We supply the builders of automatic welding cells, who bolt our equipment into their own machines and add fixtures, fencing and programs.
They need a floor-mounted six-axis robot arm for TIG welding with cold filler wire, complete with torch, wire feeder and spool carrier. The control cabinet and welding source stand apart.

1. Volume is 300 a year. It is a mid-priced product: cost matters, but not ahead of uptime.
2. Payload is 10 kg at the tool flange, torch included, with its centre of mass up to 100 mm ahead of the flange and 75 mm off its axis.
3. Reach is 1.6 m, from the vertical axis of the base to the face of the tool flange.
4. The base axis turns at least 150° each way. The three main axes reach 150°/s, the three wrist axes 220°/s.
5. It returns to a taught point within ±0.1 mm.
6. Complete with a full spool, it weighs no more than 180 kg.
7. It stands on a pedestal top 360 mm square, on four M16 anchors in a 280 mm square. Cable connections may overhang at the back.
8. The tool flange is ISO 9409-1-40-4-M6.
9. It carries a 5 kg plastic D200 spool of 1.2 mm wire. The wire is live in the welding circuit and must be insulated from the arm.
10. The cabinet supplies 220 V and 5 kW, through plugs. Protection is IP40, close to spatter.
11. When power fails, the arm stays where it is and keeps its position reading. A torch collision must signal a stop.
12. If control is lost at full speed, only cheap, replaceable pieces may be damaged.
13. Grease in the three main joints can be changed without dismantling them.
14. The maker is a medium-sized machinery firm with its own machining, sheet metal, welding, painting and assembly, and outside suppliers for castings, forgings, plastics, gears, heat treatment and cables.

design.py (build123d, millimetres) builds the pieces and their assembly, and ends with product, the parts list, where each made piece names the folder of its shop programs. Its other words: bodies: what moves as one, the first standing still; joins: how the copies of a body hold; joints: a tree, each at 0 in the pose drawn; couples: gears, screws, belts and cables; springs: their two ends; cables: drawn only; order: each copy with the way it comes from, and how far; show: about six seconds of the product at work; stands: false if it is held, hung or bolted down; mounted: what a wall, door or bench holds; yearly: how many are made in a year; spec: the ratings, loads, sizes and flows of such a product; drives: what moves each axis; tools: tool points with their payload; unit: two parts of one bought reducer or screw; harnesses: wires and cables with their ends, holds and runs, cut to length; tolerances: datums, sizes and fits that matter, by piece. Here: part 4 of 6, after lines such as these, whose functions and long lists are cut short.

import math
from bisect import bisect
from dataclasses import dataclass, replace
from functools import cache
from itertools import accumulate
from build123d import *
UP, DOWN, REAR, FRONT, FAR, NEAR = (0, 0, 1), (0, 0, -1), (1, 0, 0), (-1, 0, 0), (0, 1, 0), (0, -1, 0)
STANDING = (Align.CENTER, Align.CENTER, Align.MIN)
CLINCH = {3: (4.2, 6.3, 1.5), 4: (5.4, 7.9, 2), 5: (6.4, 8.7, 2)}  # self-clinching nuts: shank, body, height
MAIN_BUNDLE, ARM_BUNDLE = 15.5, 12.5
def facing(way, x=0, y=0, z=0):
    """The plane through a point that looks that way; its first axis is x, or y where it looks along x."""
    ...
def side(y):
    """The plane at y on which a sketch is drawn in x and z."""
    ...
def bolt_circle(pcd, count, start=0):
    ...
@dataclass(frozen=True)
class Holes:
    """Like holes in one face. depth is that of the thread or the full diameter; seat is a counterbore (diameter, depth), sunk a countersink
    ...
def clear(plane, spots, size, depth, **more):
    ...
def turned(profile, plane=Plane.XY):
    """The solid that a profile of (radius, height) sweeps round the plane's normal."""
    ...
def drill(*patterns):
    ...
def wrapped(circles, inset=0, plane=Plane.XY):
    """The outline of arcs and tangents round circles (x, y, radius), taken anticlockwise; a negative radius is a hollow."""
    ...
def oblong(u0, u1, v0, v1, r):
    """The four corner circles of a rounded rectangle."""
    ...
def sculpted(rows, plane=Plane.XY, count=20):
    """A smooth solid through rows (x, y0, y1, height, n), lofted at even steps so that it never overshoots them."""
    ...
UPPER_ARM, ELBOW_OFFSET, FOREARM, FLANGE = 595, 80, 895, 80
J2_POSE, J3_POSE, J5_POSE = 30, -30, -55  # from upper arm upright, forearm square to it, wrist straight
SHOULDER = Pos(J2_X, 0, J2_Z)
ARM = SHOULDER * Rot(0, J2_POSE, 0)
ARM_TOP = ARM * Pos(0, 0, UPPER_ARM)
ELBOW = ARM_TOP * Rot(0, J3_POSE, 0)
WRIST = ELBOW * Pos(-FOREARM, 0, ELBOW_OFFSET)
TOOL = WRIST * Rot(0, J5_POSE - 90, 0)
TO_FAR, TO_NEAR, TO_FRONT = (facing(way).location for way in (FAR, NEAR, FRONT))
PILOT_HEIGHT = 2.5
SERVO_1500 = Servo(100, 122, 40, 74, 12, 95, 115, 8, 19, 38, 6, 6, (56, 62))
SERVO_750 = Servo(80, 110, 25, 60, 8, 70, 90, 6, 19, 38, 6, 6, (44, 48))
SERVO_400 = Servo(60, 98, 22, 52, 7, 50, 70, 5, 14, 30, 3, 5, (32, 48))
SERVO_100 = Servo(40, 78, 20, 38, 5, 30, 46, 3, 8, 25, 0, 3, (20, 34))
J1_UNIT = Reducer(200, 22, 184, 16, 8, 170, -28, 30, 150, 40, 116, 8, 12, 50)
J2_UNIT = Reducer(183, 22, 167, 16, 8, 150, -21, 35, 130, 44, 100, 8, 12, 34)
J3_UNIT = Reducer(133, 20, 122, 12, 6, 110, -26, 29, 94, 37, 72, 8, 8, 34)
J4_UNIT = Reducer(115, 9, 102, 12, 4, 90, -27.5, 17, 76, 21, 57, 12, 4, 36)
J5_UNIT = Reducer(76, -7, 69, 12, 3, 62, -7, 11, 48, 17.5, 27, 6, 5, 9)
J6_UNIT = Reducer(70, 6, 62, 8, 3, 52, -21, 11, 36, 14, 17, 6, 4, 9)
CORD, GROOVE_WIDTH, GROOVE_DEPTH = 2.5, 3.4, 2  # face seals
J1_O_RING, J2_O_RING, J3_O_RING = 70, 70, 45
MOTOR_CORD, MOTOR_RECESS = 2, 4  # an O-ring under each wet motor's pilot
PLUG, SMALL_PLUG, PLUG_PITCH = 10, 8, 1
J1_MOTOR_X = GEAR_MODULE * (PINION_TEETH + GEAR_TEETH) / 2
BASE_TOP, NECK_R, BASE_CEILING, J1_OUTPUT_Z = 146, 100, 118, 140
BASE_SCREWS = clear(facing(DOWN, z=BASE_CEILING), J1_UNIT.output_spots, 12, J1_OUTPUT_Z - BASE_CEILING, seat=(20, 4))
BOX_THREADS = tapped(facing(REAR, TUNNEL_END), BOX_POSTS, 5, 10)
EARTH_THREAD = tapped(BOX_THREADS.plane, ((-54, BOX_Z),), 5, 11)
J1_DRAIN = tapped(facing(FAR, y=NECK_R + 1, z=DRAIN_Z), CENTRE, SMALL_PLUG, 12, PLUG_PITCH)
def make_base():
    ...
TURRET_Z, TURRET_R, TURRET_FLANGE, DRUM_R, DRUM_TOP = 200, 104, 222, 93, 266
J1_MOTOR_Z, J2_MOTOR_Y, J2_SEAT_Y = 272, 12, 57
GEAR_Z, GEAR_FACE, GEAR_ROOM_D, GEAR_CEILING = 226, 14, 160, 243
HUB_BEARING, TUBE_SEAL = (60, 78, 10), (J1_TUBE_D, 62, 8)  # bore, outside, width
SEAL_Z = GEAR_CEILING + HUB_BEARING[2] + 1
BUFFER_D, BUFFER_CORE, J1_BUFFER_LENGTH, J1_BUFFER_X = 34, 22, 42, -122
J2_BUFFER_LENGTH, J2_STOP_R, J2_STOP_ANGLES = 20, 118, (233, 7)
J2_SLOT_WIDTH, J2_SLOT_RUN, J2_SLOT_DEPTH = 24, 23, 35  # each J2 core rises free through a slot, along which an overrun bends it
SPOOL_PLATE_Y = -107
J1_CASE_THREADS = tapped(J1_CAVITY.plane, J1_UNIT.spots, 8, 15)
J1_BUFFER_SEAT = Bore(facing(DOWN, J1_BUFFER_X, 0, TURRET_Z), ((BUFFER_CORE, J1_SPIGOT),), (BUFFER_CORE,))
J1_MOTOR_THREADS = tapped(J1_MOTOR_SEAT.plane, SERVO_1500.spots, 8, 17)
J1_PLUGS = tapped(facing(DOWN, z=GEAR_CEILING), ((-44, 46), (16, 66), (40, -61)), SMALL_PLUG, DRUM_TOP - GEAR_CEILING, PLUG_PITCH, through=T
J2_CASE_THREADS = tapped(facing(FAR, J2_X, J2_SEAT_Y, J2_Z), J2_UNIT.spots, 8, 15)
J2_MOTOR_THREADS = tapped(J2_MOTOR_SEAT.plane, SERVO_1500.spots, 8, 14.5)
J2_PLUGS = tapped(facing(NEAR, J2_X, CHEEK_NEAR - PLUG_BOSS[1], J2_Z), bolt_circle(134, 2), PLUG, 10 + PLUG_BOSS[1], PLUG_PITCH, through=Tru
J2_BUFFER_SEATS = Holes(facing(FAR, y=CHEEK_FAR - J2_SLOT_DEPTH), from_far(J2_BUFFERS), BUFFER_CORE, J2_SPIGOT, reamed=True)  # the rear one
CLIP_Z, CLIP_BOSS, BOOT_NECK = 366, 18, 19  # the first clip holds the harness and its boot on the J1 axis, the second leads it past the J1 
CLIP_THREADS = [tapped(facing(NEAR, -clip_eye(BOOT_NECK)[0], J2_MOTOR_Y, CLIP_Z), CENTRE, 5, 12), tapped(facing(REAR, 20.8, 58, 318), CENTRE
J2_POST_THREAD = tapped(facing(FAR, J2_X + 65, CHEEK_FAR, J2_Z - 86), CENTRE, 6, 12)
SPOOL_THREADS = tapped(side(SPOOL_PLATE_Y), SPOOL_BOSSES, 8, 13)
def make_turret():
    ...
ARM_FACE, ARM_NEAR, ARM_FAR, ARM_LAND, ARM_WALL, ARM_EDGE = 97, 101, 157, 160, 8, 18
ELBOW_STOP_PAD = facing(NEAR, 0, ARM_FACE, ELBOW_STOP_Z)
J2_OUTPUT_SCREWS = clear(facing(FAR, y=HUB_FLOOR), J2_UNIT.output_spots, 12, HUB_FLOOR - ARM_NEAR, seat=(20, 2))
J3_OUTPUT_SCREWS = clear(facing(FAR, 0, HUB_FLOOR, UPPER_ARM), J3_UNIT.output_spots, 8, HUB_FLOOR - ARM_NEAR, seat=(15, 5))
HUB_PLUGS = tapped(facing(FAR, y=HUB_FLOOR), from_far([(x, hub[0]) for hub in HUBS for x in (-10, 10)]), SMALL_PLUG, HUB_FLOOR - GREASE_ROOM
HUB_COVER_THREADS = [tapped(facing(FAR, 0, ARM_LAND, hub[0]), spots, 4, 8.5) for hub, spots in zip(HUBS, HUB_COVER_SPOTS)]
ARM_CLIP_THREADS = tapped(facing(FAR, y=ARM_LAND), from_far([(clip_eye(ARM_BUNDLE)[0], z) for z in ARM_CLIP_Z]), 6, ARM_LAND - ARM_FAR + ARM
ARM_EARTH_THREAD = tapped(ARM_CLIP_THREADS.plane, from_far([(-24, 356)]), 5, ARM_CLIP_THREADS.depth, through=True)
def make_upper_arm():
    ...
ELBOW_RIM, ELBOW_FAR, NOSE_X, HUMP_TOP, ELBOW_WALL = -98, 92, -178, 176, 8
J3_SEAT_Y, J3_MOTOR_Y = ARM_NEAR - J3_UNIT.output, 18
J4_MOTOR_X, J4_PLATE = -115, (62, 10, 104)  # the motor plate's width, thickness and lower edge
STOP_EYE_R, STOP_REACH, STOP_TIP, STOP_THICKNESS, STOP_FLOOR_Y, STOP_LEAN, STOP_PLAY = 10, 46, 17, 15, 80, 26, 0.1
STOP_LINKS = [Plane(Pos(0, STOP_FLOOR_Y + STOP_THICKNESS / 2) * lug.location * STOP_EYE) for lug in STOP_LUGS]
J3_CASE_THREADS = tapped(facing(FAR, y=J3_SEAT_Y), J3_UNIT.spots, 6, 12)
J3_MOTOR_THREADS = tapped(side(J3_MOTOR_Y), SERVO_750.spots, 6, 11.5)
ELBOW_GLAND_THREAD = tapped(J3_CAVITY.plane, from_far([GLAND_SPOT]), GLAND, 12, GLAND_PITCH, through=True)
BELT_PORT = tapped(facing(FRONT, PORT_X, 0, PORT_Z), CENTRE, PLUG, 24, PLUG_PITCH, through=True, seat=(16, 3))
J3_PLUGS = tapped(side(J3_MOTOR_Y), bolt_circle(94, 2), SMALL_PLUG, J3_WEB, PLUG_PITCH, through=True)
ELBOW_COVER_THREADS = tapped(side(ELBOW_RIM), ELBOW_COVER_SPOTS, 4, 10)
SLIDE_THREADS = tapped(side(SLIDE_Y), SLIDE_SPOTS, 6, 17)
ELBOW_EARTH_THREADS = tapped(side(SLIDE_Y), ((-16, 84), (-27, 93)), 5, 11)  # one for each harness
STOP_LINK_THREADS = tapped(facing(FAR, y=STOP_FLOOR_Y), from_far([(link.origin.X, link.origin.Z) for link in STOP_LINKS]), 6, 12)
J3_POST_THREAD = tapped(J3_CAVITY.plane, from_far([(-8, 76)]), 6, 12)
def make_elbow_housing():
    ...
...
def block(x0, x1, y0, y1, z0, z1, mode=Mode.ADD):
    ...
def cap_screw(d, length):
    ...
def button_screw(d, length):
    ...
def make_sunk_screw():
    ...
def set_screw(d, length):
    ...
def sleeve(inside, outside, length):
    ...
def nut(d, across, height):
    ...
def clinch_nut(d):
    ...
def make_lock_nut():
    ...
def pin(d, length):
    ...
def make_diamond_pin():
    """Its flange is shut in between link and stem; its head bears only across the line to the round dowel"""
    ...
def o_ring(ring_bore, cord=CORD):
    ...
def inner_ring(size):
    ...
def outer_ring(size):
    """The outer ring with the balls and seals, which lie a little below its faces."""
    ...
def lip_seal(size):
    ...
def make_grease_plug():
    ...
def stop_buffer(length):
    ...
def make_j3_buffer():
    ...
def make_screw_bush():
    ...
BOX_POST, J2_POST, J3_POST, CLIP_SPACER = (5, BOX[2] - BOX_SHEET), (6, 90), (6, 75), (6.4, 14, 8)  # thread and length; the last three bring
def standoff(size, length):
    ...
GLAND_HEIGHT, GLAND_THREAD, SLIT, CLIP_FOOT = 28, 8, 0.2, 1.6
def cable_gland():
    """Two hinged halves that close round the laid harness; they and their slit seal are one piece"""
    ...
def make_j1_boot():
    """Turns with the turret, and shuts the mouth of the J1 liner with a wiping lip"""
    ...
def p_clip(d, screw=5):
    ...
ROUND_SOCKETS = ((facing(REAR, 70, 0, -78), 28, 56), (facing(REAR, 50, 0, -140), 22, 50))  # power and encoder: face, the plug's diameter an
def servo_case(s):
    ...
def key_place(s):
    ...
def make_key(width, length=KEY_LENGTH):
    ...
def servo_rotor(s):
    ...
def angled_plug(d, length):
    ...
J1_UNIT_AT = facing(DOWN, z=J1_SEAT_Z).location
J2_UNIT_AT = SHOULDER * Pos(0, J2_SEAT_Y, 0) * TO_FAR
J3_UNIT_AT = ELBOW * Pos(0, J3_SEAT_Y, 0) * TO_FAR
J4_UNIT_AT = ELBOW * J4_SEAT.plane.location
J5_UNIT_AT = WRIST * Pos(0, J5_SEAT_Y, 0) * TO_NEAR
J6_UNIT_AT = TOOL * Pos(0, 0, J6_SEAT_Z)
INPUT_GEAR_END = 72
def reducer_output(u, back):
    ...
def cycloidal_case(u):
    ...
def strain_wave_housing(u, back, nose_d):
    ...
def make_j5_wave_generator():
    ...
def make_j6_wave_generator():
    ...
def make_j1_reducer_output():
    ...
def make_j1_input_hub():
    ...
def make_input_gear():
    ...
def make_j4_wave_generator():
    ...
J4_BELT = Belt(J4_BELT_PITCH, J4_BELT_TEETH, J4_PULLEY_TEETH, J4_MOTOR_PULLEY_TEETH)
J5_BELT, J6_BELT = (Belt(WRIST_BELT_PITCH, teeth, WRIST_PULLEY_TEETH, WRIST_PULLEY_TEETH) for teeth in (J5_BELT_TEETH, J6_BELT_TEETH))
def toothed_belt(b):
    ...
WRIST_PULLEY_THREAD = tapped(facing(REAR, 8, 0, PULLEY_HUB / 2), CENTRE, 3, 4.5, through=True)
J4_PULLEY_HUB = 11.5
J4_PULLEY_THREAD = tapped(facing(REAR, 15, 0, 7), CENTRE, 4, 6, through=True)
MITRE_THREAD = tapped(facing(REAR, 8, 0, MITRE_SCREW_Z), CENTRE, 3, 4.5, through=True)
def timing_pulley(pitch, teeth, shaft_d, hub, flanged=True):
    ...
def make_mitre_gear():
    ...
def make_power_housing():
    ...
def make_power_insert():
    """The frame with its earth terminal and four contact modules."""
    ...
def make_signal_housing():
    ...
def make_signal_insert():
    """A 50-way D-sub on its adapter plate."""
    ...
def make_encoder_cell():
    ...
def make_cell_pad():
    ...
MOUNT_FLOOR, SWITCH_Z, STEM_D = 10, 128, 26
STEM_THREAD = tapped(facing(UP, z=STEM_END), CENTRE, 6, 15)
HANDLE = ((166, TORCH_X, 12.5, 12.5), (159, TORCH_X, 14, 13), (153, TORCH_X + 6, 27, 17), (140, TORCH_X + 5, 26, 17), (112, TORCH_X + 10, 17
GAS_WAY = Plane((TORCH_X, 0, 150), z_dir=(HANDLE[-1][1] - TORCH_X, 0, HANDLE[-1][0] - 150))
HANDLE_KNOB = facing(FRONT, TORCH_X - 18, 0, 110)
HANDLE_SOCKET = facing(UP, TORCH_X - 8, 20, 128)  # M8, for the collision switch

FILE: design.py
def make_collision_mount():
    with BuildPart() as mount:
        add(turned([(0, FLANGE - 4), *spigot(FLANGE_PILOT, FLANGE - 4, FLANGE), (MOUNT_D / 2 - 1, FLANGE), (MOUNT_D / 2, FLANGE + 1), (MOUNT_D / 2, MOUNT_END), (STEM_D / 2, MOUNT_END), (STEM_D / 2, STEM_END), (0, STEM_END)]))
        rod(30, 20, MOUNT_D / 2 + 2, plane=facing(REAR, z=SWITCH_Z))
        drill(clear(facing(UP, z=MOUNT_END), FLANGE_SPOTS, 6, MOUNT_END - FLANGE, seat=(11, MOUNT_END - FLANGE - MOUNT_FLOOR)), STEM_THREAD)
        drill(Holes(facing(DOWN, z=FLANGE), FLANGE_PIN, 6.01, 7), Holes(STEM_THREAD.plane, STEM_PINS, 4.01, 7))
    return mount.part


def make_mount_boot():
    with BuildPart() as boot:
        rod(MOUNT_D + 1, MOUNT_END, BOOT_END)
        fillet(boot.edges().sort_by(Axis.Z)[-1], 8)
        rod(MOUNT_D - 8, MOUNT_END, BOOT_END - 5, Mode.SUBTRACT)
        rod(STEM_D - 1.5, MOUNT_END, BOOT_END, Mode.SUBTRACT)
    return boot.part


def make_switch_cap():
    with BuildPart() as cap:
        rod(34, MOUNT_D / 2 + 2, MOUNT_D / 2 + 16, plane=facing(REAR, z=SWITCH_Z))
        fillet(cap.edges().sort_by(Axis.X)[-1], 6)
    return cap.part


def make_torch_body():
    with BuildPart() as torch:
        add(turned([(3, 150), (TORCH_D / 2 - 0.03, 150), (TORCH_D / 2 - 0.03, CLAMP_Z), (NECK_D / 2 - 0.03, CLAMP_Z), (NECK_D / 2 - 0.03, 282), (8, 284), (5, 284), (5, 292), (3, 292)]))
    return torch.part


def make_torch_collet():
    with BuildPart() as collet:
        with BuildSketch(Plane.XY.offset(250)):
            Circle(3)
            Circle(1.2, mode=Mode.SUBTRACT)
            with PolarLocations(3, 4):  # gas flutes
                Circle(1, mode=Mode.SUBTRACT)
        extrude(amount=48)
    return collet.part


def make_electrode():
    with BuildPart() as electrode:
        add(turned([(0, ELECTRODE_TIP - 150), (1.2, ELECTRODE_TIP - 150), (1.2, ELECTRODE_TIP - 5), (0.2, ELECTRODE_TIP), (0, ELECTRODE_TIP)]))
    return electrode.part


def make_gas_cup():
    with BuildPart() as cup:
        add(turned([(5, 284), (7.2, 284), (7.2, 304), (5.2, 311), (5.2, 317), (4, 317), (4, 310), (5, 303)]))
    return cup.part


def make_torch_handle():
    with BuildPart() as handle:
        add(sculpted([(z, x - length, x + length, width, 2) for z, x, length, width in HANDLE[::-1]], Plane((0, 0, 0), UP, FAR)))
        extrude(wrapped(oblong(-16, 10, -9, 9, 3), plane=HANDLE_KNOB.offset(-6)), -18)
        for u in (-9.5, 3.5):  # the two buttons of its switch
            rod(11, -6, 0, plane=Plane(HANDLE_KNOB.location * Pos(u, 0)))
        extrude(wrapped(((0, 0, 7), (4, -14, 7)), plane=HANDLE_SOCKET), -16)
        add(sleeve(7, 11.2, 7.2).moved(HANDLE_SOCKET.offset(-7.2).location), mode=Mode.SUBTRACT)
        rod(6, -3, 140, Mode.SUBTRACT, GAS_WAY)
        rod(TORCH_D - 0.06, 150, 170, Mode.SUBTRACT, facing(UP, TORCH_X))
    return handle.part


def make_guide_tip():
    with BuildPart() as tip:
        add(turned([(1, -5), (2.5, -5), (2.5, 0), (3.5, 0), (3.5, 6), (2, 24), (1, 24)]))
    return tip.part


def make_liner_connector():
    with BuildPart() as connector:
        hexagon(10, 0, 7)
        rod(9, 7, 20)
        rod(5, -5, 0)
        Hole(1.25)
    return connector.part


# ---------------------------------------------------------------- feeder and spool parts

HINGE, HINGE_AXIS = (36, 16, 1.5), 4  # a leaf's length, width and thickness; the pin's height
LATCH_FLANGE, LATCH_DEPTH, LATCH_TRAVEL = 19, 8, 5

@cache
def hinge_leaf(way):
    length, width, t = HINGE
    knuckle = facing(REAR, z=HINGE_AXIS)
    with BuildPart() as leaf:
        with Locations((0, way * (width / 2 + 2), 0)):
            Box(length, width - 4, t, align=STANDING)
        for x0, x1 in ((-length / 2, -8.1), (8.1, length / 2)) if way > 0 else ((-8, 8),):
            rod(6, x0, x1, plane=knuckle)
            block(x0, x1, *sorted((way * 0.6, way * 4)), 0, t)
        rod(*((2.5, -9, 9, Mode.ADD) if way > 0 else (2.6, -9, 9, Mode.SUBTRACT)), knuckle)
        drill(clear(facing(UP, 0, way * 10, t), bolt_circle(22, 2), 3, t))
    return leaf.part


def make_hose_tie():
    x, y, z = HOSE_TIE
    loop, across = ((43.9, 0.4, 0.7), (48.6, 0.4, 0.7), (y, z, HOSE_D / 2 + 0.3)), facing(REAR, x)
    with BuildPart() as tie:
        extrude(wrapped(loop, -1.2, across) - wrapped(loop, 0, across), 2, both=True)
        block(x - 3.5, x + 3.5, 43.5, 49, -5, -0.5)
    return tie.part


def make_door_latch():
    (u, v), back = (size / 2 - 0.1 for size in PULL), -LATCH_DEPTH
    with BuildPart() as latch:
        extrude(wrapped(oblong(-9, 9, -LATCH_FLANGE, LATCH_FLANGE, 2)), 1.5)
        extrude(wrapped(oblong(-u, u, -v, v, 1)), -FEEDER_SHEET)
        extrude(wrapped(oblong(-u, u, -v, v - 1.4, 1)), back)
        block(-u - 0.5, u + 0.5, 4, 14, -FEEDER_SHEET - 2, -FEEDER_SHEET)
        block(-4.2, 4.2, -12, 9 + LATCH_TRAVEL, back + 1.5, 1.5, Mode.SUBTRACT)
        block(-5.4, 5.4, -12, 9 + LATCH_TRAVEL, back + 1.5, back + 4.8, Mode.SUBTRACT)
        block(-3.7, 3.7, -LATCH_FLANGE, 0, back + 1.5, back + 4.8, Mode.SUBTRACT)
    return latch.part


def make_latch_bolt():
    """Sprung shut; it reaches 3.5 behind the tray's lip, and clears it by 1.5 when lifted."""
    back, front = 1.7 - LATCH_DEPTH, 4.6 - LATCH_DEPTH
    with BuildPart() as bolt:
        block(-3.5, 3.5, TRAY_LIP - 3.5 - PULL_AT.origin.Z, 0, back, front)
        chamfer(bolt.faces().sort_by(Axis.Y)[0].edges().sort_by(Axis.Z)[0], 2)
        block(-5.2, 5.2, -12, 9, back, front)
        block(-4, 4, 4, 9, front, 1)
    return bolt.part


@cache
def panel_part(head_d, head, back):
    with BuildPart() as part:
        rod(16, 0, 2.5)
        rod(head_d, 0, head)
        fillet(part.edges().sort_by(Axis.Z)[-1], 1)
        rod(PANEL_THREAD, -back, 0)
    return part.part


def make_wire_drive():
    """Feed plate, geared motor, guides, pressure roll and its lever."""
    wire = ROLL_D / 2
    with BuildPart() as drive:
        extrude(wrapped(DRIVE_PLATE), DRIVE_SCREWS.depth)
        rod(DRIVE_MOTOR_D, -46, 0)
        for x in (-32, 32):
            block(x - 8, x + 8, wire - 7, wire + 7, 9, DRIVE_Y + 7)
        rod(2, -46, 46, Mode.SUBTRACT, facing(REAR, 0, wire, DRIVE_Y))
        rod(ROLL_D - 1, 9, DRIVE_Y + 5, plane=facing(UP, 0, ROLL_D))
        block(-36, 26, ROLL_D - 4, ROLL_D + 6, DRIVE_Y + 5, DRIVE_Y + 10)
        rod(14, wire + 7, 74, plane=facing(FAR, -32, 0, DRIVE_Y + 2))
        rod(10.1, -20, 9, Mode.SUBTRACT)
        rod(16.2, -20, -14.8, Mode.SUBTRACT)
        drill(DRIVE_SCREWS)
    return drive.part


def make_feed_roll():
    r = ROLL_D / 2
    with BuildPart() as roll:
        add(turned([(0, -19.9), (8, -19.9), (8, -14.9), (5, -14.9), (5, 11), (r, 11), (r, DRIVE_Y - 0.6), (r - 0.8, DRIVE_Y), (r, DRIVE_Y + 0.6), (r, DRIVE_Y + 4.5), (0, DRIVE_Y + 4.5)]))
    return roll.part


def make_wire_spool():
    outside, inside, width = SPOOL[0] / 2, SPOOL[1] / 2, SPOOL[2]
    with BuildPart() as spool:
        add(turned([(inside, 0), (outside, 0), (outside, 4), (outside - 10, 4), (outside - 10, width - 4), (outside, width - 4), (outside, width), (inside, width)]))
    return spool.part


@cache
def make_case_clip():
    with BuildPart() as clip:
        block(0.5, 11, -16, 16, -20, 20)
        fillet(clip.faces().sort_by(Axis.X)[-1].edges(), 4)
        block(0, SHELL_FLANGE + 0.1, -16, 16, -SHELL_WALL, SHELL_WALL, Mode.SUBTRACT)
        block(0, SHELL_BAND[0] + 0.3, -16, 16, -SHELL_BAND[1] - 0.5, SHELL_BAND[1] + 0.5, Mode.SUBTRACT)
    return clip.part


def make_outlet_bush():
    with BuildPart() as bush:
        add(turned([(5.5, -7), (BUSH_D / 2 - 0.4, -7), (BUSH_D / 2 + 0.4, -SHELL_WALL - 0.3), (BUSH_D / 2 - 0.05, -SHELL_WALL - 0.3), (BUSH_D / 2 - 0.05, 0), (11, 0), (11, 12), (9, 14), (FERRULE[0] / 2, 14), (FERRULE[0] / 2, 14 - FERRULE[1]), (2, 14 - FERRULE[1]), (2, 2), (5.5, -2)]))
    return bush.part


# ---------------------------------------------------------------- board


def make_battery_board():
    length, width, t = BOARD
    return plate(wrapped(oblong(-length / 2, length / 2, -width / 2, width / 2, 2)), t, Holes(facing(DOWN), BOARD_SPOTS, 3.2, t, through=True))


# ---------------------------------------------------------------- assembly


def lift(z):
    return Pos(0, 0, z)


def spin(angle):
    return Rot(0, 0, angle)


def at_holes(frame, holes, part, above=0):
    return [frame * place * part for place in holes.places(above)]


J1_MOTOR = facing(DOWN, J1_MOTOR_X, 0, J1_MOTOR_Z).location
J2_MOTOR = SHOULDER * Pos(0, J2_MOTOR_Y, 0) * TO_FAR * spin(90)
J3_MOTOR = ELBOW * Pos(0, J3_MOTOR_Y, 0) * TO_FAR * spin(-90)
UNDER_PILOT = lift((PILOT_HEIGHT + MOTOR_RECESS) / 2)
J4_MOTOR = ELBOW * Pos(J4_MOTOR_X, 0, J4_MOTOR_Z) * TO_FRONT * spin(90)
J4_ROTOR, J4_INPUT = J4_MOTOR * spin(J4_BELT.turn(1) - 180), J4_UNIT_AT * spin(J4_BELT.turn(0) - 90)
J5_MOTOR = WRIST * Pos(J5_MOTOR_X, LEDGE_Y, 0) * TO_FAR
J5_ROTOR, J5_INPUT = J5_MOTOR * spin(J5_BELT.turn(1)), WRIST * TO_FAR * spin(J5_BELT.turn(0))
J6_MOTOR = WRIST * Pos(J6_MOTOR_X, -LEDGE_Y, 0) * TO_NEAR
J6_ROTOR, CROSS_SHAFT_AT = J6_MOTOR * spin(J6_BELT.turn(1)), WRIST * TO_NEAR * spin(J6_BELT.turn(0))
J6_INPUT = TOOL * spin(90 - J5_POSE + 180 / MITRE_TEETH - J6_BELT.turn(0))
WRIST_PULLEYS = [J5_INPUT * lift(PULLEY_Y), J5_ROTOR * lift(PULLEY_Y - LEDGE_Y), CROSS_SHAFT_AT * lift(PULLEY_Y), J6_ROTOR * lift(PULLEY_Y - LEDGE_Y)]
POWER_PLUGS, ENCODER_PLUGS = ([J1_MOTOR * face.location, J2_MOTOR * face.location] for face, _, _ in ROUND_SOCKETS)
HUB_COVERS = [ARM * holes.plane.location for holes in HUB_COVER_THREADS]
GLAND_AT = ELBOW * ELBOW_GLAND_THREAD.places()[0]
CLIPS = [holes.places()[0] * spin(angle) for holes, angle in zip(CLIP_THREADS, (0, 90))]
J2_POST_AT, J3_POST_AT = J2_POST_THREAD.places()[0], ELBOW * J3_POST_THREAD.places()[0]
ARM_CLIPS = [  # from the turret to the elbow; those on the posts aim their loops past the axis
    J2_POST_AT * lift(J2_POST[1]) * spin(150), *(ARM * place * spin(180) for place in ARM_CLIP_THREADS.places(CLIP_SPACER[2])), J3_POST_AT * lift(J3_POST[1]) * spin(22),
]
J1_BUFFER_AT, J2_BUFFERS_AT = J1_BUFFER_SEAT.plane.location, J2_BUFFER_SEATS.places(J2_SLOT_DEPTH)
EARTH_POINTS = (  # on bare metal in the base, the upper arm, the elbow (two) and the box
    EARTH_THREAD.places()[0], ARM * ARM_EARTH_THREAD.places()[0] * spin(90),
    *(ELBOW * place * spin(angle) for place, angle in zip(ELBOW_EARTH_THREADS.places(), (20, 20))), BOX_AT * BOX_EARTH_NUT.places()[0] * spin(25),
)
FOREARM_EARTH = WRIST * FOREARM_EARTH_THREAD.places()[0]
RING_TERMINAL, EARTH_WASHER, FOREARM_EARTH_WASHER = 0.8, (5.3, 10, 0.6), (4.3, 8, 0.5)  # a toothed washer locks each earth screw on its ring; drawn flat
ELBOW_STOP_AT, STOP_LINKS_AT = ARM * ELBOW_STOP_PAD.location, [ELBOW * link.location for link in STOP_LINKS]
POWER_AT, SIGNAL_AT = (BOX_AT * nuts.plane.location for nuts in (POWER_NUTS, SIGNAL_NUTS))
CELLS = [BATTERY_AT * facing(REAR, -CELL[1] / 2, way * (CELL[0] / 2 + 0.6), CELL[0] / 2 - RETAINER_POST).location for way in (-1, 1)]
HINGES = [FEEDER_AT * Pos(x, DOOR_Y, FEEDER[2]) for x in HINGE_X]
FEEDER_ENDS = (FEEDER_AT, FEEDER_AT * spin(180))
OUTLET, INCH_BUTTON, INLET, FEEDER_SOCKET = PORTS = [end * place for end in FEEDER_ENDS for holes in END_PORTS for place in holes.places()]
DRIVE_AT = BRACKET_AT * DRIVE_PLANE.location * lift(INSULATOR)
TORCH_AT = TOOL * Pos(TORCH_X, 0, 0)
STUD_LENGTH, STUD_GRIP = 80, 12
LATCH_AT = FEEDER_AT * PULL_AT.location
SHEET_NUTS = {
    "Connector box-1": (BOX_AT, POWER_NUTS, SIGNAL_NUTS, BOX_EARTH_NUT, BATTERY_LID_NUTS),
    "Feeder platform-1": (PLATFORM_AT, FEEDER_NUTS),
    "Feeder tray-1": (FEEDER_AT, HOOD_NUTS[1]),
    **{f"Feeder end-{k}": (frame, END_NUTS, replace(HOOD_NUTS[0], spots=HOOD_NUTS[0].spots[1:3])) for k, frame in enumerate(FEEDER_ENDS, 1)},
    "Drive bracket-1": (BRACKET_AT, BRACKET_NUTS, DRIVE_NUTS),
    "Feeder hood-1": (FEEDER_AT, HINGE_NUTS[0]),
    "Feeder door-1": (FEEDER_AT, HINGE_NUTS[1]),
}
NUT_SEATS = {
    size: [(sheet, frame * place * Rot(180, 0, 0)) for sheet, (frame, *patterns) in SHEET_NUTS.items() for h in patterns if h.d == shank for place in h.places(-h.depth)]
    for size, (shank, *_) in CLINCH.items()
}

if __name__ == "__main__":
    assembly = Compound(children=[
        Location() * make_base(),  # Base-1
        Location() * make_j1_cable_tube(),  # J1 cable tube-1
        Location() * make_j1_tube_liner(),  # J1 tube liner-1
        lift(J1_OUTPUT_Z - GROOVE_DEPTH / 2) * o_ring(J1_O_RING),  # Large O-ring-1
        J1_UNIT_AT * make_j1_reducer_output(),  # J1 reducer output-1
        *at_holes(Location(), BASE_SCREWS, cap_screw(12, 35)),  # J1 output screw
        *at_holes(Location(), J1_DRAIN, set_screw(SMALL_PLUG, 8), -1),  # J1 drain plug
        Location() * make_j1_stop(),  # J1 stop-1
        *at_holes(Location(), J1_STOP_SCREWS, cap_screw(10, 55)),  # J1 stop screw
        *at_holes(Location(), BOX_THREADS, standoff(*BOX_POST)),  # Box post
        *[place * lift(RING_TERMINAL) * sleeve(*EARTH_WASHER) for place in EARTH_POINTS],  # Earth washer
        *[place * lift(RING_TERMINAL + EARTH_WASHER[2]) * cap_screw(5, 10) for place in EARTH_POINTS],  # Earth screw
        BOX_AT * make_connector_box(),  # Connector box-1
        *at_holes(BOX_AT, BOX_SCREWS, cap_screw(5, 10)),  # Box screw
        POWER_AT * make_power_housing(),  # Power connector housing-1
        POWER_AT * make_power_insert(),  # Power connector insert-1
        *at_holes(BOX_AT, POWER_NUTS, cap_screw(4, 10), 4),  # Power connector screw
        SIGNAL_AT * make_signal_housing(),  # Signal connector housing-1
        SIGNAL_AT * make_signal_insert(),  # Signal connector insert-1
        *at_holes(BOX_AT, SIGNAL_NUTS, cap_screw(3, 10), 4),  # Signal connector screw
        BATTERY_AT * make_battery_lid(),  # Battery lid-1
        *at_holes(BOX_AT, BATTERY_LID_NUTS, sleeve(*TOOTHED_WASHER), LID_SHEET),  # Toothed washer
        *at_holes(BOX_AT, BATTERY_LID_NUTS, button_screw(3, 6), LID_SHEET + TOOTHED_WASHER[2]),  # Battery lid screw
        *[BATTERY_AT * Pos(*spot, -RETAINER_POST) * spin(30) * nut(3, 5.5, RETAINER_POST) for spot in RETAINER_SPOTS],  # Retainer post
        *[BATTERY_AT * Pos(*spot, LID_SHEET) * button_screw(3, 8) for spot in RETAINER_SPOTS],  # Retainer post screw
        BATTERY_AT * make_cell_pad(),  # Cell pad-1
        *[place * make_encoder_cell() for place in CELLS],  # Encoder cell
        RETAINER_AT * make_battery_retainer(),  # Battery retainer-1
        *[RETAINER_AT * facing(DOWN, *spot).location * button_screw(3, 8) for spot in RETAINER_SPOTS],  # Retainer screw
        *[BOARD_AT * Pos(*spot, -BOARD_POST) * sleeve(3, 4.2, BOARD_POST) for spot in BOARD_SPOTS],  # Board standoff
        BOARD_AT * make_battery_board(),  # Battery board-1
        *[BOARD_AT * Pos(*spot, BOARD[2]) * button_screw(3, 6) for spot in BOARD_SPOTS],  # Board screw
        Location() * make_turret(),  # Turret-1
        lift(SEAL_Z) * lip_seal(TUBE_SEAL),  # J1 shaft seal-1
        lift(GEAR_CEILING) * outer_ring(HUB_BEARING),  # Hub bearing outer ring-1
        lift(GEAR_CEILING) * inner_ring(HUB_BEARING),  # Hub bearing inner ring-1
        J1_UNIT_AT * lift(J1_UNIT.back - GROOVE_DEPTH / 2) * o_ring(J1_UNIT.o_ring),  # J1 case O-ring-1
        J1_UNIT_AT * cycloidal_case(J1_UNIT),  # J1 reducer case-1
        Location() * make_j1_input_hub(),  # J1 reducer input hub-1
        lift(GEAR_Z) * make_centre_gear(),  # Centre gear-1
        *at_holes(lift(GEAR_Z), GEAR_SCREWS, cap_screw(5, 16)),  # Centre gear screw
        Location() * make_j1_ring(),  # J1 ring-1
        *at_holes(Location(), J1_CASE_THREADS, cap_screw(8, 55), TURRET_Z - J1_RING_Z),  # J1 case screw
        J1_MOTOR * UNDER_PILOT * o_ring(SERVO_1500.o_ring, MOTOR_CORD),  # Large motor O-ring-1
        J1_MOTOR * servo_case(SERVO_1500),  # Large servo motor-1
        J1_MOTOR * servo_rotor(SERVO_1500),  # Large servo rotor-1
        J1_MOTOR * key_place(SERVO_1500) * make_key(6),  # Large key-1
        J1_MOTOR * make_j1_pinion(),  # J1 pinion-1
        J1_MOTOR * lift(PINION_WEB) * make_pinion_end_plate(),  # Pinion end plate-1
        J1_MOTOR * lift(PINION_WEB + END_PLATE) * cap_screw(6, 16),  # Pinion screw with thread lock-1
        *at_holes(Location(), J1_MOTOR_THREADS, cap_screw(8, 25), SERVO_1500.flange),  # J1 motor screw
        *[place * Rot(180, 0, 0) * set_screw(SMALL_PLUG, 8) for place in J1_PLUGS.places(3 - J1_PLUGS.depth)],  # J1 grease plug
        J2_UNIT_AT * lift(J2_UNIT.back - GROOVE_DEPTH / 2) * o_ring(J2_UNIT.o_ring),  # J2 case O-ring-1
        J2_UNIT_AT * cycloidal_case(J2_UNIT),  # J2 reducer case-1
        J2_UNIT_AT * spin(J2_POSE) * reducer_output(J2_UNIT, J2_UNIT.back + 2),  # J2 reducer output-1
        J2_MOTOR * make_input_gear(),  # J2 input gear-1
        J2_UNIT_AT * lift(J2_UNIT.flange) * make_j2_ring(),  # J2 ring-1
        *at_holes(Location(), J2_CASE_THREADS, cap_screw(8, 40), J2_UNIT.flange + J2_RING_WEB),  # J2 case screw
        J2_MOTOR * UNDER_PILOT * o_ring(SERVO_1500.o_ring, MOTOR_CORD),  # Large motor O-ring-2
        J2_MOTOR * servo_case(SERVO_1500),  # Large servo motor-2
        J2_MOTOR * servo_rotor(SERVO_1500),  # Large servo rotor-2
        J2_MOTOR * key_place(SERVO_1500) * make_key(6),  # Large key-2
        J2_MOTOR * lift(INPUT_GEAR_END) * cap_screw(6, 45),  # Input gear screw with thread lock-1
        *at_holes(Location(), J2_MOTOR_THREADS, cap_screw(8, 25), SERVO_1500.flange),  # J2 motor screw
        *at_holes(Location(), J2_PLUGS, sleeve(10.2, 13.9, 1)),  # Plug sealing ring
        *at_holes(Location(), J2_PLUGS, make_grease_plug(), 1),  # J2 grease plug
        *[place * angled_plug(*ROUND_SOCKETS[0][1:]) for place in POWER_PLUGS],  # Power plug
        *[place * angled_plug(*ROUND_SOCKETS[1][1:]) for place in ENCODER_PLUGS],  # Encoder plug
        J1_BUFFER_AT * stop_buffer(J1_BUFFER_LENGTH),  # J1 buffer-1
        J1_BUFFER_AT * make_j1_buffer_core(),  # J1 buffer core-1
        J1_BUFFER_AT * lift(J1_BUFFER_LENGTH) * cap_screw(10, 80),  # J1 buffer screw-1
        *[place * stop_buffer(J2_BUFFER_LENGTH) for place in J2_BUFFERS_AT],  # J2 buffer
        *[place * make_j2_buffer_core() for place in J2_BUFFERS_AT],  # J2 buffer core
        Location() * make_j1_boot(),  # J1 boot-1
        CLIPS[0] * p_clip(BOOT_NECK),  # Harness clip-1
        CLIPS[1] * p_clip(ARM_BUNDLE),  # Loop clip-1
        *[place * lift(CLIP_FOOT) * cap_screw(5, 10) for place in CLIPS],  # Clip screw
        J2_POST_AT * standoff(*J2_POST),  # J2 clip post-1
        J3_POST_AT * standoff(*J3_POST),  # J3 clip post-1
        *at_holes(ARM, ARM_CLIP_THREADS, sleeve(*CLIP_SPACER)),  # Arm clip spacer
        *[place * p_clip(ARM_BUNDLE, 6) for place in ARM_CLIPS],  # Arm clip
        *[place * lift(CLIP_FOOT) * cap_screw(6, 10) for place in ARM_CLIPS[::3]],  # Post clip screw
        *[place * lift(CLIP_FOOT) * cap_screw(6, 20) for place in ARM_CLIPS[1:3]],  # Arm clip screw
        ARM * make_upper_arm(),  # Upper arm-1

        ARM * side(ARM_NEAR + GROOVE_DEPTH / 2).location * o_ring(J2_O_RING),  # Large O-ring-2
        ARM_TOP * side(ARM_NEAR + GROOVE_DEPTH / 2).location * o_ring(J3_O_RING),  # Small O-ring-1
        *at_holes(ARM, J2_OUTPUT_SCREWS, cap_screw(12, 35)),  # J2 output screw
        *at_holes(ARM, J3_OUTPUT_SCREWS, cap_screw(8, 25)),  # J3 output screw
        *at_holes(ARM, HUB_PLUGS, set_screw(SMALL_PLUG, 8)),  # Hub grease plug
        HUB_COVERS[0] * make_shoulder_hub_cover(),  # Shoulder hub cover-1
        HUB_COVERS[1] * make_elbow_hub_cover(),  # Elbow hub cover-1
        *[screw for holes in HUB_COVER_THREADS for screw in at_holes(ARM, holes, button_screw(4, 8), HUB_COVER)],  # Hub cover screw
        GLAND_AT * cable_gland(),  # Cable gland-1
        ELBOW_STOP_AT * make_elbow_stop(),  # J3 stop block-1
        *at_holes(ELBOW_STOP_AT, ELBOW_STOP_SCREWS, cap_screw(6, 30)),  # J3 stop screw
        ELBOW * make_elbow_housing(),  # Elbow housing-1
        *[place * make_stop_link() for place in STOP_LINKS_AT],  # J3 stop link
        *at_holes(ELBOW, STOP_LINK_THREADS, button_screw(6, 25), STOP_THICKNESS),  # J3 stop link screw
        *[place * J3_BUFFER_THREAD.plane.location * make_j3_buffer() for place in STOP_LINKS_AT],  # J3 buffer
        J3_UNIT_AT * lift(J3_UNIT.back - GROOVE_DEPTH / 2) * o_ring(J3_UNIT.o_ring),  # J3 case O-ring-1
        J3_UNIT_AT * cycloidal_case(J3_UNIT),  # J3 reducer case-1
        J3_UNIT_AT * spin(-J3_POSE) * reducer_output(J3_UNIT, J3_UNIT.back + 2),  # J3 reducer output-1
        J3_MOTOR * make_input_gear(),  # J3 input gear-1
        *at_holes(ELBOW, J3_CASE_THREADS, cap_screw(6, 30), J3_UNIT.flange),  # J3 case screw
        J3_MOTOR * UNDER_PILOT * o_ring(SERVO_750.o_ring, MOTOR_CORD),  # J3 motor O-ring-1
        J3_MOTOR * servo_case(SERVO_750),  # J3 servo motor-1
        J3_MOTOR * servo_rotor(SERVO_750),  # J3 servo rotor-1
        J3_MOTOR * key_place(SERVO_750) * make_key(6),  # Large key-3
        J3_MOTOR * lift(INPUT_GEAR_END) * cap_screw(6, 45),  # Input gear screw with thread lock-2
        *at_holes(ELBOW, J3_MOTOR_THREADS, cap_screw(6, 18), SERVO_750.flange),  # J3 motor screw
        *at_holes(ELBOW, J3_PLUGS, set_screw(SMALL_PLUG, 8)),  # J3 grease plug
        *at_holes(ELBOW, BELT_PORT, make_grease_plug()),  # Belt port plug
        ELBOW * side(ELBOW_RIM).location * make_elbow_cover(),  # Elbow cover-1
        *at_holes(ELBOW, ELBOW_COVER_THREADS, cap_screw(4, 12), ELBOW_COVER_SEAT),  # Elbow cover screw
        J4_UNIT_AT * strain_wave_housing(J4_UNIT, 2, J4_UNIT.body_d),  # J4 reducer housing-1
        J4_UNIT_AT * reducer_output(J4_UNIT, 2),  # J4 reducer output-1
        J4_INPUT * make_j4_wave_generator(),  # J4 wave generator-1
        J4_UNIT_AT * make_j4_bearing_carrier(),  # J4 bearing carrier-1
        *at_holes(J4_UNIT_AT, CARRIER_SCREWS, cap_screw(4, 25)),  # J4 case screw
        J4_INPUT * make_j4_pulley(),  # J4 pulley-1
        *at_holes(J4_INPUT, J4_PULLEY_SCREWS, cap_screw(3, 20)),  # J4 pulley screw
        J4_UNIT_AT * lift(J4_BELT_Z) * spin(-90) * toothed_belt(J4_BELT),  # J4 belt-1
        J4_MOTOR * servo_case(SERVO_400),  # J4 servo motor-1
        J4_ROTOR * servo_rotor(SERVO_400),  # J4 servo rotor-1
        J4_ROTOR * key_place(SERVO_400) * make_key(5),  # Small key-1
        J4_ROTOR * lift(SERVO_400.shoulder) * timing_pulley(J4_BELT_PITCH, J4_MOTOR_PULLEY_TEETH, SERVO_400.shaft_d, J4_PULLEY_HUB),  # J4 motor pulley-1
        *at_holes(J4_ROTOR * lift(SERVO_400.shoulder), J4_PULLEY_THREAD, set_screw(4, 5), -0.5),  # J4 pulley set screw
        ELBOW * make_j4_motor_plate(),  # J4 motor plate-1
        *at_holes(ELBOW, J4_MOTOR_THREADS, cap_screw(5, 16), SERVO_400.flange),  # J4 motor screw
        ELBOW * make_j4_motor_slide(),  # J4 motor slide-1
        *at_holes(ELBOW, SLIDE_SCREWS, make_sunk_screw(), -0.22),  # J4 plate screw
        *at_holes(ELBOW, SLIDE_THREADS, sleeve(*WASHER_M6), SLIDE_SHEET),  # J4 slide washer
        *at_holes(ELBOW, SLIDE_THREADS, cap_screw(6, 20), SLIDE_SHEET + WASHER_M6[2]),  # J4 slide screw
        ELBOW * make_elbow_lid(),  # Elbow lid-1
        *at_holes(ELBOW, LID_SCREWS, cap_screw(5, 16)),  # Elbow lid screw
        J4_UNIT_AT * lift(J4_UNIT.output) * sleeve(J4_BEARING[0] + 0.1, J4_SHOULDERS[0], J4_SHIM),  # J4 shim-1
        J4_UNIT_AT * lift(J4_BEARING_Z) * outer_ring(J4_BEARING),  # J4 bearing outer ring-1
        J4_UNIT_AT * lift(J4_BEARING_Z) * inner_ring(J4_BEARING),  # J4 bearing inner ring-1
        J4_UNIT_AT * make_j4_collar(),  # J4 collar-1
        *at_holes(J4_UNIT_AT, COLLAR_SCREWS, cap_screw(4, 16)),  # Collar screw
        J4_UNIT_AT * make_j4_hub(),  # J4 hub-1
        *at_holes(J4_UNIT_AT, J4_HUB_SCREWS, cap_screw(4, 16)),  # J4 hub screw
        J4_UNIT_AT * make_j4_cable_tube(),  # J4 cable tube-1
        *at_holes(J4_UNIT_AT, J4_TUBE_SCREWS, cap_screw(3, 10)),  # J4 tube screw
        WRIST * make_forearm(),  # Forearm-1
        *at_holes(J4_UNIT_AT, J4_HUB_THREADS, cap_screw(6, 30), ROOT_SCREWS.depth),  # Forearm screw
        FOREARM_EARTH * lift(RING_TERMINAL) * sleeve(*FOREARM_EARTH_WASHER),  # Forearm earth washer-1
        FOREARM_EARTH * lift(RING_TERMINAL + FOREARM_EARTH_WASHER[2]) * cap_screw(4, 10),  # Forearm earth screw-1
        J5_UNIT_AT * strain_wave_housing(J5_UNIT, 2, J5_UNIT.body_d),  # J5 reducer housing-1
        J5_UNIT_AT * spin(90 - J5_POSE) * reducer_output(J5_UNIT, 2),  # J5 reducer output-1
        J5_UNIT_AT * spin(-J5_BELT.turn(0)) * make_j5_wave_generator(),  # J5 wave generator-1
        *at_holes(WRIST, J5_CASE_THREADS, cap_screw(3, 12), -J5_UNIT.flange),  # J5 case screw
        *[place * servo_case(SERVO_100) for place in (J5_MOTOR, J6_MOTOR)],  # Wrist servo motor
        *[place * servo_rotor(SERVO_100) for place in (J5_ROTOR, J6_ROTOR)],  # Wrist servo rotor
        *[place * make_wrist_motor_plate() for place in (J5_MOTOR, J6_MOTOR)],  # Wrist motor plate
        *[place * facing(DOWN, *spot, -SERVO_100.flange).location * cap_screw(3, 8) for place in (J5_MOTOR, J6_MOTOR) for spot in SERVO_100.spots],  # Wrist motor screw
        *[washer for holes in PLATE_THREADS for washer in at_holes(WRIST, holes, sleeve(*WASHER_M4), MOTOR_PLATE[2])],  # Wrist plate washer
        *[screw for holes in PLATE_THREADS for screw in at_holes(WRIST, holes, cap_screw(4, 12), MOTOR_PLATE[2] + WASHER_M4[2])],  # Wrist plate screw
        *[place * timing_pulley(WRIST_BELT_PITCH, WRIST_PULLEY_TEETH, SHAFT_D, PULLEY_HUB, False) for place in WRIST_PULLEYS[::2]],  # Wrist pulley
        *[place * timing_pulley(WRIST_BELT_PITCH, WRIST_PULLEY_TEETH, SHAFT_D, PULLEY_HUB) for place in WRIST_PULLEYS[1::2]],  # Wrist motor pulley
        *[screw for place in WRIST_PULLEYS for screw in at_holes(place, WRIST_PULLEY_THREAD, set_screw(3, 4), -SHAFT_FLAT)],  # Pulley set screw
        *[place * wrist_key_place(SHAFT_KEYS[1] - PULLEY_Y) * make_key(*WRIST_KEY) for place in WRIST_PULLEYS],  # Pulley key
        WRIST * TO_FAR * lift(WRIST_BELT_Y) * toothed_belt(J5_BELT),  # J5 belt-1
        WRIST * TO_NEAR * lift(WRIST_BELT_Y) * toothed_belt(J6_BELT),  # J6 belt-1
        *[WRIST * holes.plane.location * make_side_cover_gasket() for holes in SIDE_COVER_THREADS],  # Side cover gasket
        *[WRIST * holes.plane.location * lift(GASKET_FITTED) * make_side_cover() for holes in SIDE_COVER_THREADS],  # Side cover
        *[screw for holes in SIDE_COVER_THREADS for screw in at_holes(WRIST, holes, cap_screw(3, 10), GASKET_FITTED + SIDE_COVER_SEAT)],  # Side cover screw
        TOOL * make_wrist_body(),  # Wrist body-1
        *at_holes(TOOL, J5_OUTPUT_SCREWS, sleeve(*WASHER_M5), -WRIST_WEB - WASHER_M5[2]),  # J5 output washer
        *[TOOL * place * Rot(180, 0, 0) * cap_screw(5, 16) for place in J5_OUTPUT_SCREWS.places(-WRIST_WEB - WASHER_M5[2])],  # J5 output screw
        *at_holes(TOOL, WRIST_PLUGS, set_screw(SMALL_PLUG, 8)),  # Wrist grease plug
        WRIST * TO_NEAR * lift(FORK_BEARING_Y) * outer_ring(FORK_BEARING),  # Fork bearing outer ring-1
        WRIST * TO_NEAR * lift(FORK_BEARING_Y) * inner_ring(FORK_BEARING),  # Fork bearing inner ring-1
        TOOL * TO_NEAR * make_trunnion(),  # Trunnion-1
        TOOL * TO_NEAR * lift(TRUNNION_GROOVE_Z) * o_ring(*TRUNNION_O_RING),  # Trunnion O-ring-1
        TOOL * TO_NEAR * lift(SHAFT_SEAL_Z) * lip_seal(SHAFT_SEAL),  # Cross shaft seal-1
        *at_holes(TOOL * TO_NEAR, TRUNNION_SCREWS, cap_screw(3, 25)),  # Trunnion screw
        *[CROSS_SHAFT_AT * lift(z) * outer_ring(SHAFT_BEARING) for z in (TRUNNION_START, TRUNNION_END - SHAFT_BEARING[2])],  # Shaft bearing outer ring
        *[CROSS_SHAFT_AT * lift(z) * inner_ring(SHAFT_BEARING) for z in (TRUNNION_START, TRUNNION_END - SHAFT_BEARING[2])],  # Shaft bearing inner ring
        *[place * lift(z) * sleeve(SHAFT_D + 0.1, SHIM_D, SHIM) for place, z in ((CROSS_SHAFT_AT, MITRE_BACK), (CROSS_SHAFT_AT, TRUNNION_END), (J6_INPUT, MITRE_BACK))],  # Shaft shim
        CROSS_SHAFT_AT * make_cross_shaft(),  # Cross shaft-1
        *[place * make_mitre_gear() for place in (CROSS_SHAFT_AT, J6_INPUT)],  # Mitre gear
        *[place * wrist_key_place(SHAFT_KEYS[0]) * make_key(*WRIST_KEY) for place in (CROSS_SHAFT_AT, J6_INPUT)],  # Mitre key
        *[screw for place in (CROSS_SHAFT_AT, J6_INPUT) for screw in at_holes(place, MITRE_THREAD, set_screw(3, 4), -SHAFT_FLAT)],  # Mitre set screw
        J6_UNIT_AT * lift(J6_UNIT.back - GROOVE_DEPTH / 2) * o_ring(J6_UNIT.o_ring),  # J6 case O-ring-1
        J6_UNIT_AT * strain_wave_housing(J6_UNIT, 0, 46),  # J6 reducer housing-1
        J6_UNIT_AT * reducer_output(J6_UNIT, 0),  # J6 reducer output-1
        J6_INPUT * lift(J6_SEAT_Z) * make_j6_wave_generator(),  # J6 wave generator-1
        TOOL * make_j6_ring(),  # J6 ring-1
        TOOL * lift(J6_SEAL_Z) * lip_seal(J6_SEAL),  # J6 shaft seal-1
        *at_holes(TOOL, J6_CASE_THREADS, cap_screw(3, 16), J6_UNIT.flange + J6_RING_SCREWS.depth),  # J6 case screw
        TOOL * make_tool_flange(),  # Tool flange-1
        *at_holes(J6_UNIT_AT, J6_UNIT.output_threads, cap_screw(4, 12), FLANGE_WEB),  # Flange screw
        *at_holes(TOOL, FLANGE_PIN_HOLE, pin(6, 12), -6),  # Flange pin
        TOOL * make_collision_mount(),  # Collision mount-1
        TOOL * make_switch_cap(),  # Collision switch-1
        TOOL * make_mount_boot(),  # Mount boot-1
        *at_holes(TOOL, FLANGE_THREADS, cap_screw(6, 16), MOUNT_FLOOR),  # Mount screw
        TOOL * make_torch_link(),  # Torch link-1
        *at_holes(TOOL, ROUND_PIN_HOLE, pin(*LINK_PIN), -ROUND_PIN_HOLE.depth),  # Link pin
        *at_holes(TOOL, DIAMOND_PIN_HOLE, make_diamond_pin()),  # Link diamond pin
        *at_holes(TOOL, PIN_SCREW_THREAD, set_screw(4, 10)),  # Link set screw
        *at_holes(TOOL, STEM_THREAD, cap_screw(6, 30), LINK_HEIGHT),  # Link screw
        TOOL * make_torch_holder(),  # Torch holder-1
        *at_holes(TOOL, SWIVEL_SCREWS[0], cap_screw(3, 16)),  # Swivel screw
        *at_holes(TOOL, SWIVEL_SCREWS[1], cap_screw(4, 16)),  # Swivel centre screw
        *at_holes(TOOL, TORCH_SCREW_THREAD, set_screw(6, 8), 8 - (RING_D - TORCH_D) / 2 - 0.03),  # Torch set screw
        TORCH_AT * make_torch_body(),  # Torch body-1
        TOOL * make_torch_handle(),  # Torch handle-1
        TORCH_AT * make_torch_collet(),  # Torch collet-1
        TORCH_AT * make_electrode(),  # Electrode-1
        TORCH_AT * make_gas_cup(),  # Gas cup-1
        TOOL * make_neck_clamp(),  # Neck clamp-1
        TOOL * make_guide_clamp(),  # Guide clamp-1
        *at_holes(TOOL, CLAMP_SCREWS, cap_screw(3, 12)),  # Clamp screw
        *at_holes(TOOL, NECK_SCREW_THREADS, cap_screw(4, 8), 2.97),  # Neck screw
        *at_holes(TOOL, GUIDE_SCREW_THREADS, cap_screw(4, 8), 3),  # Guide screw
        TOOL * make_wire_guide(),  # Wire guide-1
        TOOL * GUIDE_END * make_guide_tip(),  # Guide tip-1
        TOOL * facing(DOWN, GUIDE_X, 0, GUIDE_TOP).location * make_liner_connector(),  # Liner connector-1
        *at_holes(ELBOW, POST_THREADS, sleeve(6.4, 16, POST_LENGTH)),  # Platform spacer
        PLATFORM_AT * make_feeder_platform(),  # Feeder platform-1
        *at_holes(PLATFORM_AT, PLATFORM_SCREWS, cap_screw(6, 50)),  # Platform screw
        PLATFORM_AT * make_hose_tie(),  # Hose tie-1
        *at_holes(PLATFORM_AT, FEEDER_NUTS, sleeve(SCREW_BUSH[0] + 0.2, 16, FEEDER_FOOT)),  # Feeder spacer
        FEEDER_AT * make_feeder_tray(),  # Feeder tray-1
        *[place * make_feeder_end() for place in FEEDER_ENDS],  # Feeder end
        *at_holes(FEEDER_AT, END_SCREWS, button_screw(3, 6)),  # Feeder end screw
        *at_holes(FEEDER_AT, FEEDER_SCREWS, make_screw_bush()),  # Feeder screw bush
        *at_holes(FEEDER_AT, FEEDER_SCREWS, sleeve(*WASHER_M5), SCREW_BUSH[3]),  # Feeder washer
        *at_holes(FEEDER_AT, FEEDER_SCREWS, cap_screw(5, 20), SCREW_BUSH[3] + WASHER_M5[2]),  # Feeder screw
        BRACKET_AT * make_drive_bracket(),  # Drive bracket-1

        *at_holes(BRACKET_AT, BRACKET_NUTS, button_screw(4, 8), FEEDER_SHEET),  # Bracket screw
        DRIVE_AT * lift(-INSULATOR) * make_drive_insulator(),  # Drive insulator-1
        DRIVE_AT * make_wire_drive(),  # Wire drive-1
        DRIVE_AT * make_feed_roll(),  # Feed roll-1
        *at_holes(DRIVE_AT, DRIVE_SCREWS, make_screw_bush()),  # Drive screw bush
        *at_holes(DRIVE_AT, DRIVE_SCREWS, sleeve(*WASHER_M5), SCREW_BUSH[3]),  # Drive washer
        *at_holes(DRIVE_AT, DRIVE_SCREWS, cap_screw(5, 20), SCREW_BUSH[3] + WASHER_M5[2]),  # Wire drive screw
        *[place * make_port_insulator() for place in (OUTLET, INLET)],  # Port insulator
        *[place * lift(PORT_FLANGE[1]) * make_wire_port() for place in (OUTLET, INLET)],  # Wire port
        *[place * lift(-FEEDER_SHEET - PORT_WASHER[2]) * sleeve(*PORT_WASHER) for place in (OUTLET, INLET)],  # Port washer
        INCH_BUTTON * panel_part(11, 7, 20),  # Inch button-1
        FEEDER_SOCKET * panel_part(14, 14, 12),  # Feeder socket-1
        *[place * lift(-FEEDER_SHEET - washer - 3) * nut(PANEL_THREAD, 15, 3) for place, washer in zip(PORTS, (PORT_WASHER[2], 0) * 2)],  # Panel nut
        FEEDER_AT * make_feeder_hood(),  # Feeder hood-1
        *[screw for holes in HOOD_NUTS for screw in at_holes(FEEDER_AT, holes, button_screw(3, 6), FEEDER_SHEET)],  # Hood screw
        FEEDER_AT * make_feeder_door(),  # Feeder door-1
        *[place * hinge_leaf(1) for place in HINGES],  # Fixed hinge leaf
        *[place * hinge_leaf(-1) for place in HINGES],  # Door hinge leaf
        *[screw for holes in HINGE_NUTS for screw in at_holes(FEEDER_AT, holes, button_screw(3, 6), HINGE[2])],  # Hinge screw
        LATCH_AT * make_door_latch(),  # Door latch-1
        LATCH_AT * make_latch_bolt(),  # Door latch bolt-1
        *[place * clinch_nut(3) for _, place in NUT_SEATS[3]],  # M3 clinch nut
        *[place * clinch_nut(4) for _, place in NUT_SEATS[4]],  # M4 clinch nut
        *[place * clinch_nut(5) for _, place in NUT_SEATS[5]],  # M5 clinch nut
        side(SPOOL_PLATE_Y).location * make_spool_plate(),  # Spool plate-1
        *[place * pin(8, -STUD_LENGTH) for place in SPOOL_THREADS.places(STUD_LENGTH - STUD_GRIP)[:2]],  # Spool plate stud
        *[place * nut(8, 13, 6.8) for place in SPOOL_THREADS.places(SPOOL_PLATE)[:2]],  # Spool plate nut
        SPOOL_THREADS.places(SPOOL_PLATE)[2] * cap_screw(8, 16),  # Spool plate screw-1
        SPOOL_AT * lift(SHELL_DEPTH) * Rot(180, 0, 0) * make_spool_case(),  # Spool case-1
        *at_holes(side(SPOOL_PLATE_Y).location, CASE_THREADS, button_screw(4, 6), SHELL_WALL),  # Spool case screw
        SPOOL_AT * make_spool_spindle(),  # Spool spindle-1
        *at_holes(SPOOL_AT, SPINDLE_THREADS[0], cap_screw(12, 20), SPOOL_PLATE),  # Spindle screw
        SPOOL_AT * make_spool_hub(),  # Spool hub-1
        SPOOL_AT * lift(SPOOL_Z) * make_wire_spool(),  # Wire spool-1
        SPOOL_AT * lift(BRAKE_Z) * make_brake_disc(),  # Spool brake disc-1
        SPOOL_AT * lift(BRAKE_Z + BRAKE_DISC[1]) * make_brake_spring(),  # Spool brake spring-1
        SPOOL_AT * lift(BRAKE_Z + BRAKE_DISC[1] + BRAKE_SPRING[2]) * sleeve(13, 24, 2.5),  # Spool washer-1
        SPOOL_AT * lift(BRAKE_Z + BRAKE_DISC[1] + BRAKE_SPRING[2] + 2.5) * make_lock_nut(),  # Spool nut-1
        SPOOL_AT * lift(SHELL_DEPTH) * make_spool_lid(),  # Spool lid-1
        *at_holes(SPOOL_AT, SPINDLE_THREADS[1], button_screw(4, 10), SHELL_WALL),  # Spool lid screw
        *at_holes(SPOOL_AT * lift(SHELL_DEPTH), OUTLET_HOLE, make_outlet_bush()),  # Outlet bush
        *[SPOOL_AT * spin(angle) * Pos(SHELL_R, 0, SHELL_DEPTH) * make_case_clip() for angle in CLIP_ANGLES],  # Case clip
    ])

# ---------------------------------------------------------------- product

RED, BLACK, CREAM = "#c8101c paint", "#141414 paint", "#e2c08c paint"


def made(material, finish, **more):
    return {"material": material, "finish": finish, **more}


def bought(name, material, finish, grams, *threads, **more):
    return {"bought": name, "material": material, "finish": finish, "grams": grams, **({"threads": list(threads)} if threads else {}), **more}


def thread(male, d, pitch, start, end, frame=Location()):
    return {"male": male, "d": d, "pitch": pitch, "from": point(frame, z=start), "to": point(frame, z=end)}


def point(frame, x=0, y=0, z=0):
    return [round(v, 3) for v in (frame * Pos(x, y, z)).position]


def way(frame, local=UP):
    return [round(v, 6) for v in (frame * Pos(*local)).position - frame.position]


MADE = {
    "Base": made("ductile iron", BLACK),
    "Turret": made("ductile iron", RED, threads=SPOOL_THREADS.threads()),
    "Upper arm": made("ductile iron", RED),
    "Elbow housing": made("aluminium A356", RED),
    "Forearm": made("aluminium A356", RED),
    "Wrist body": made("aluminium A356", RED),
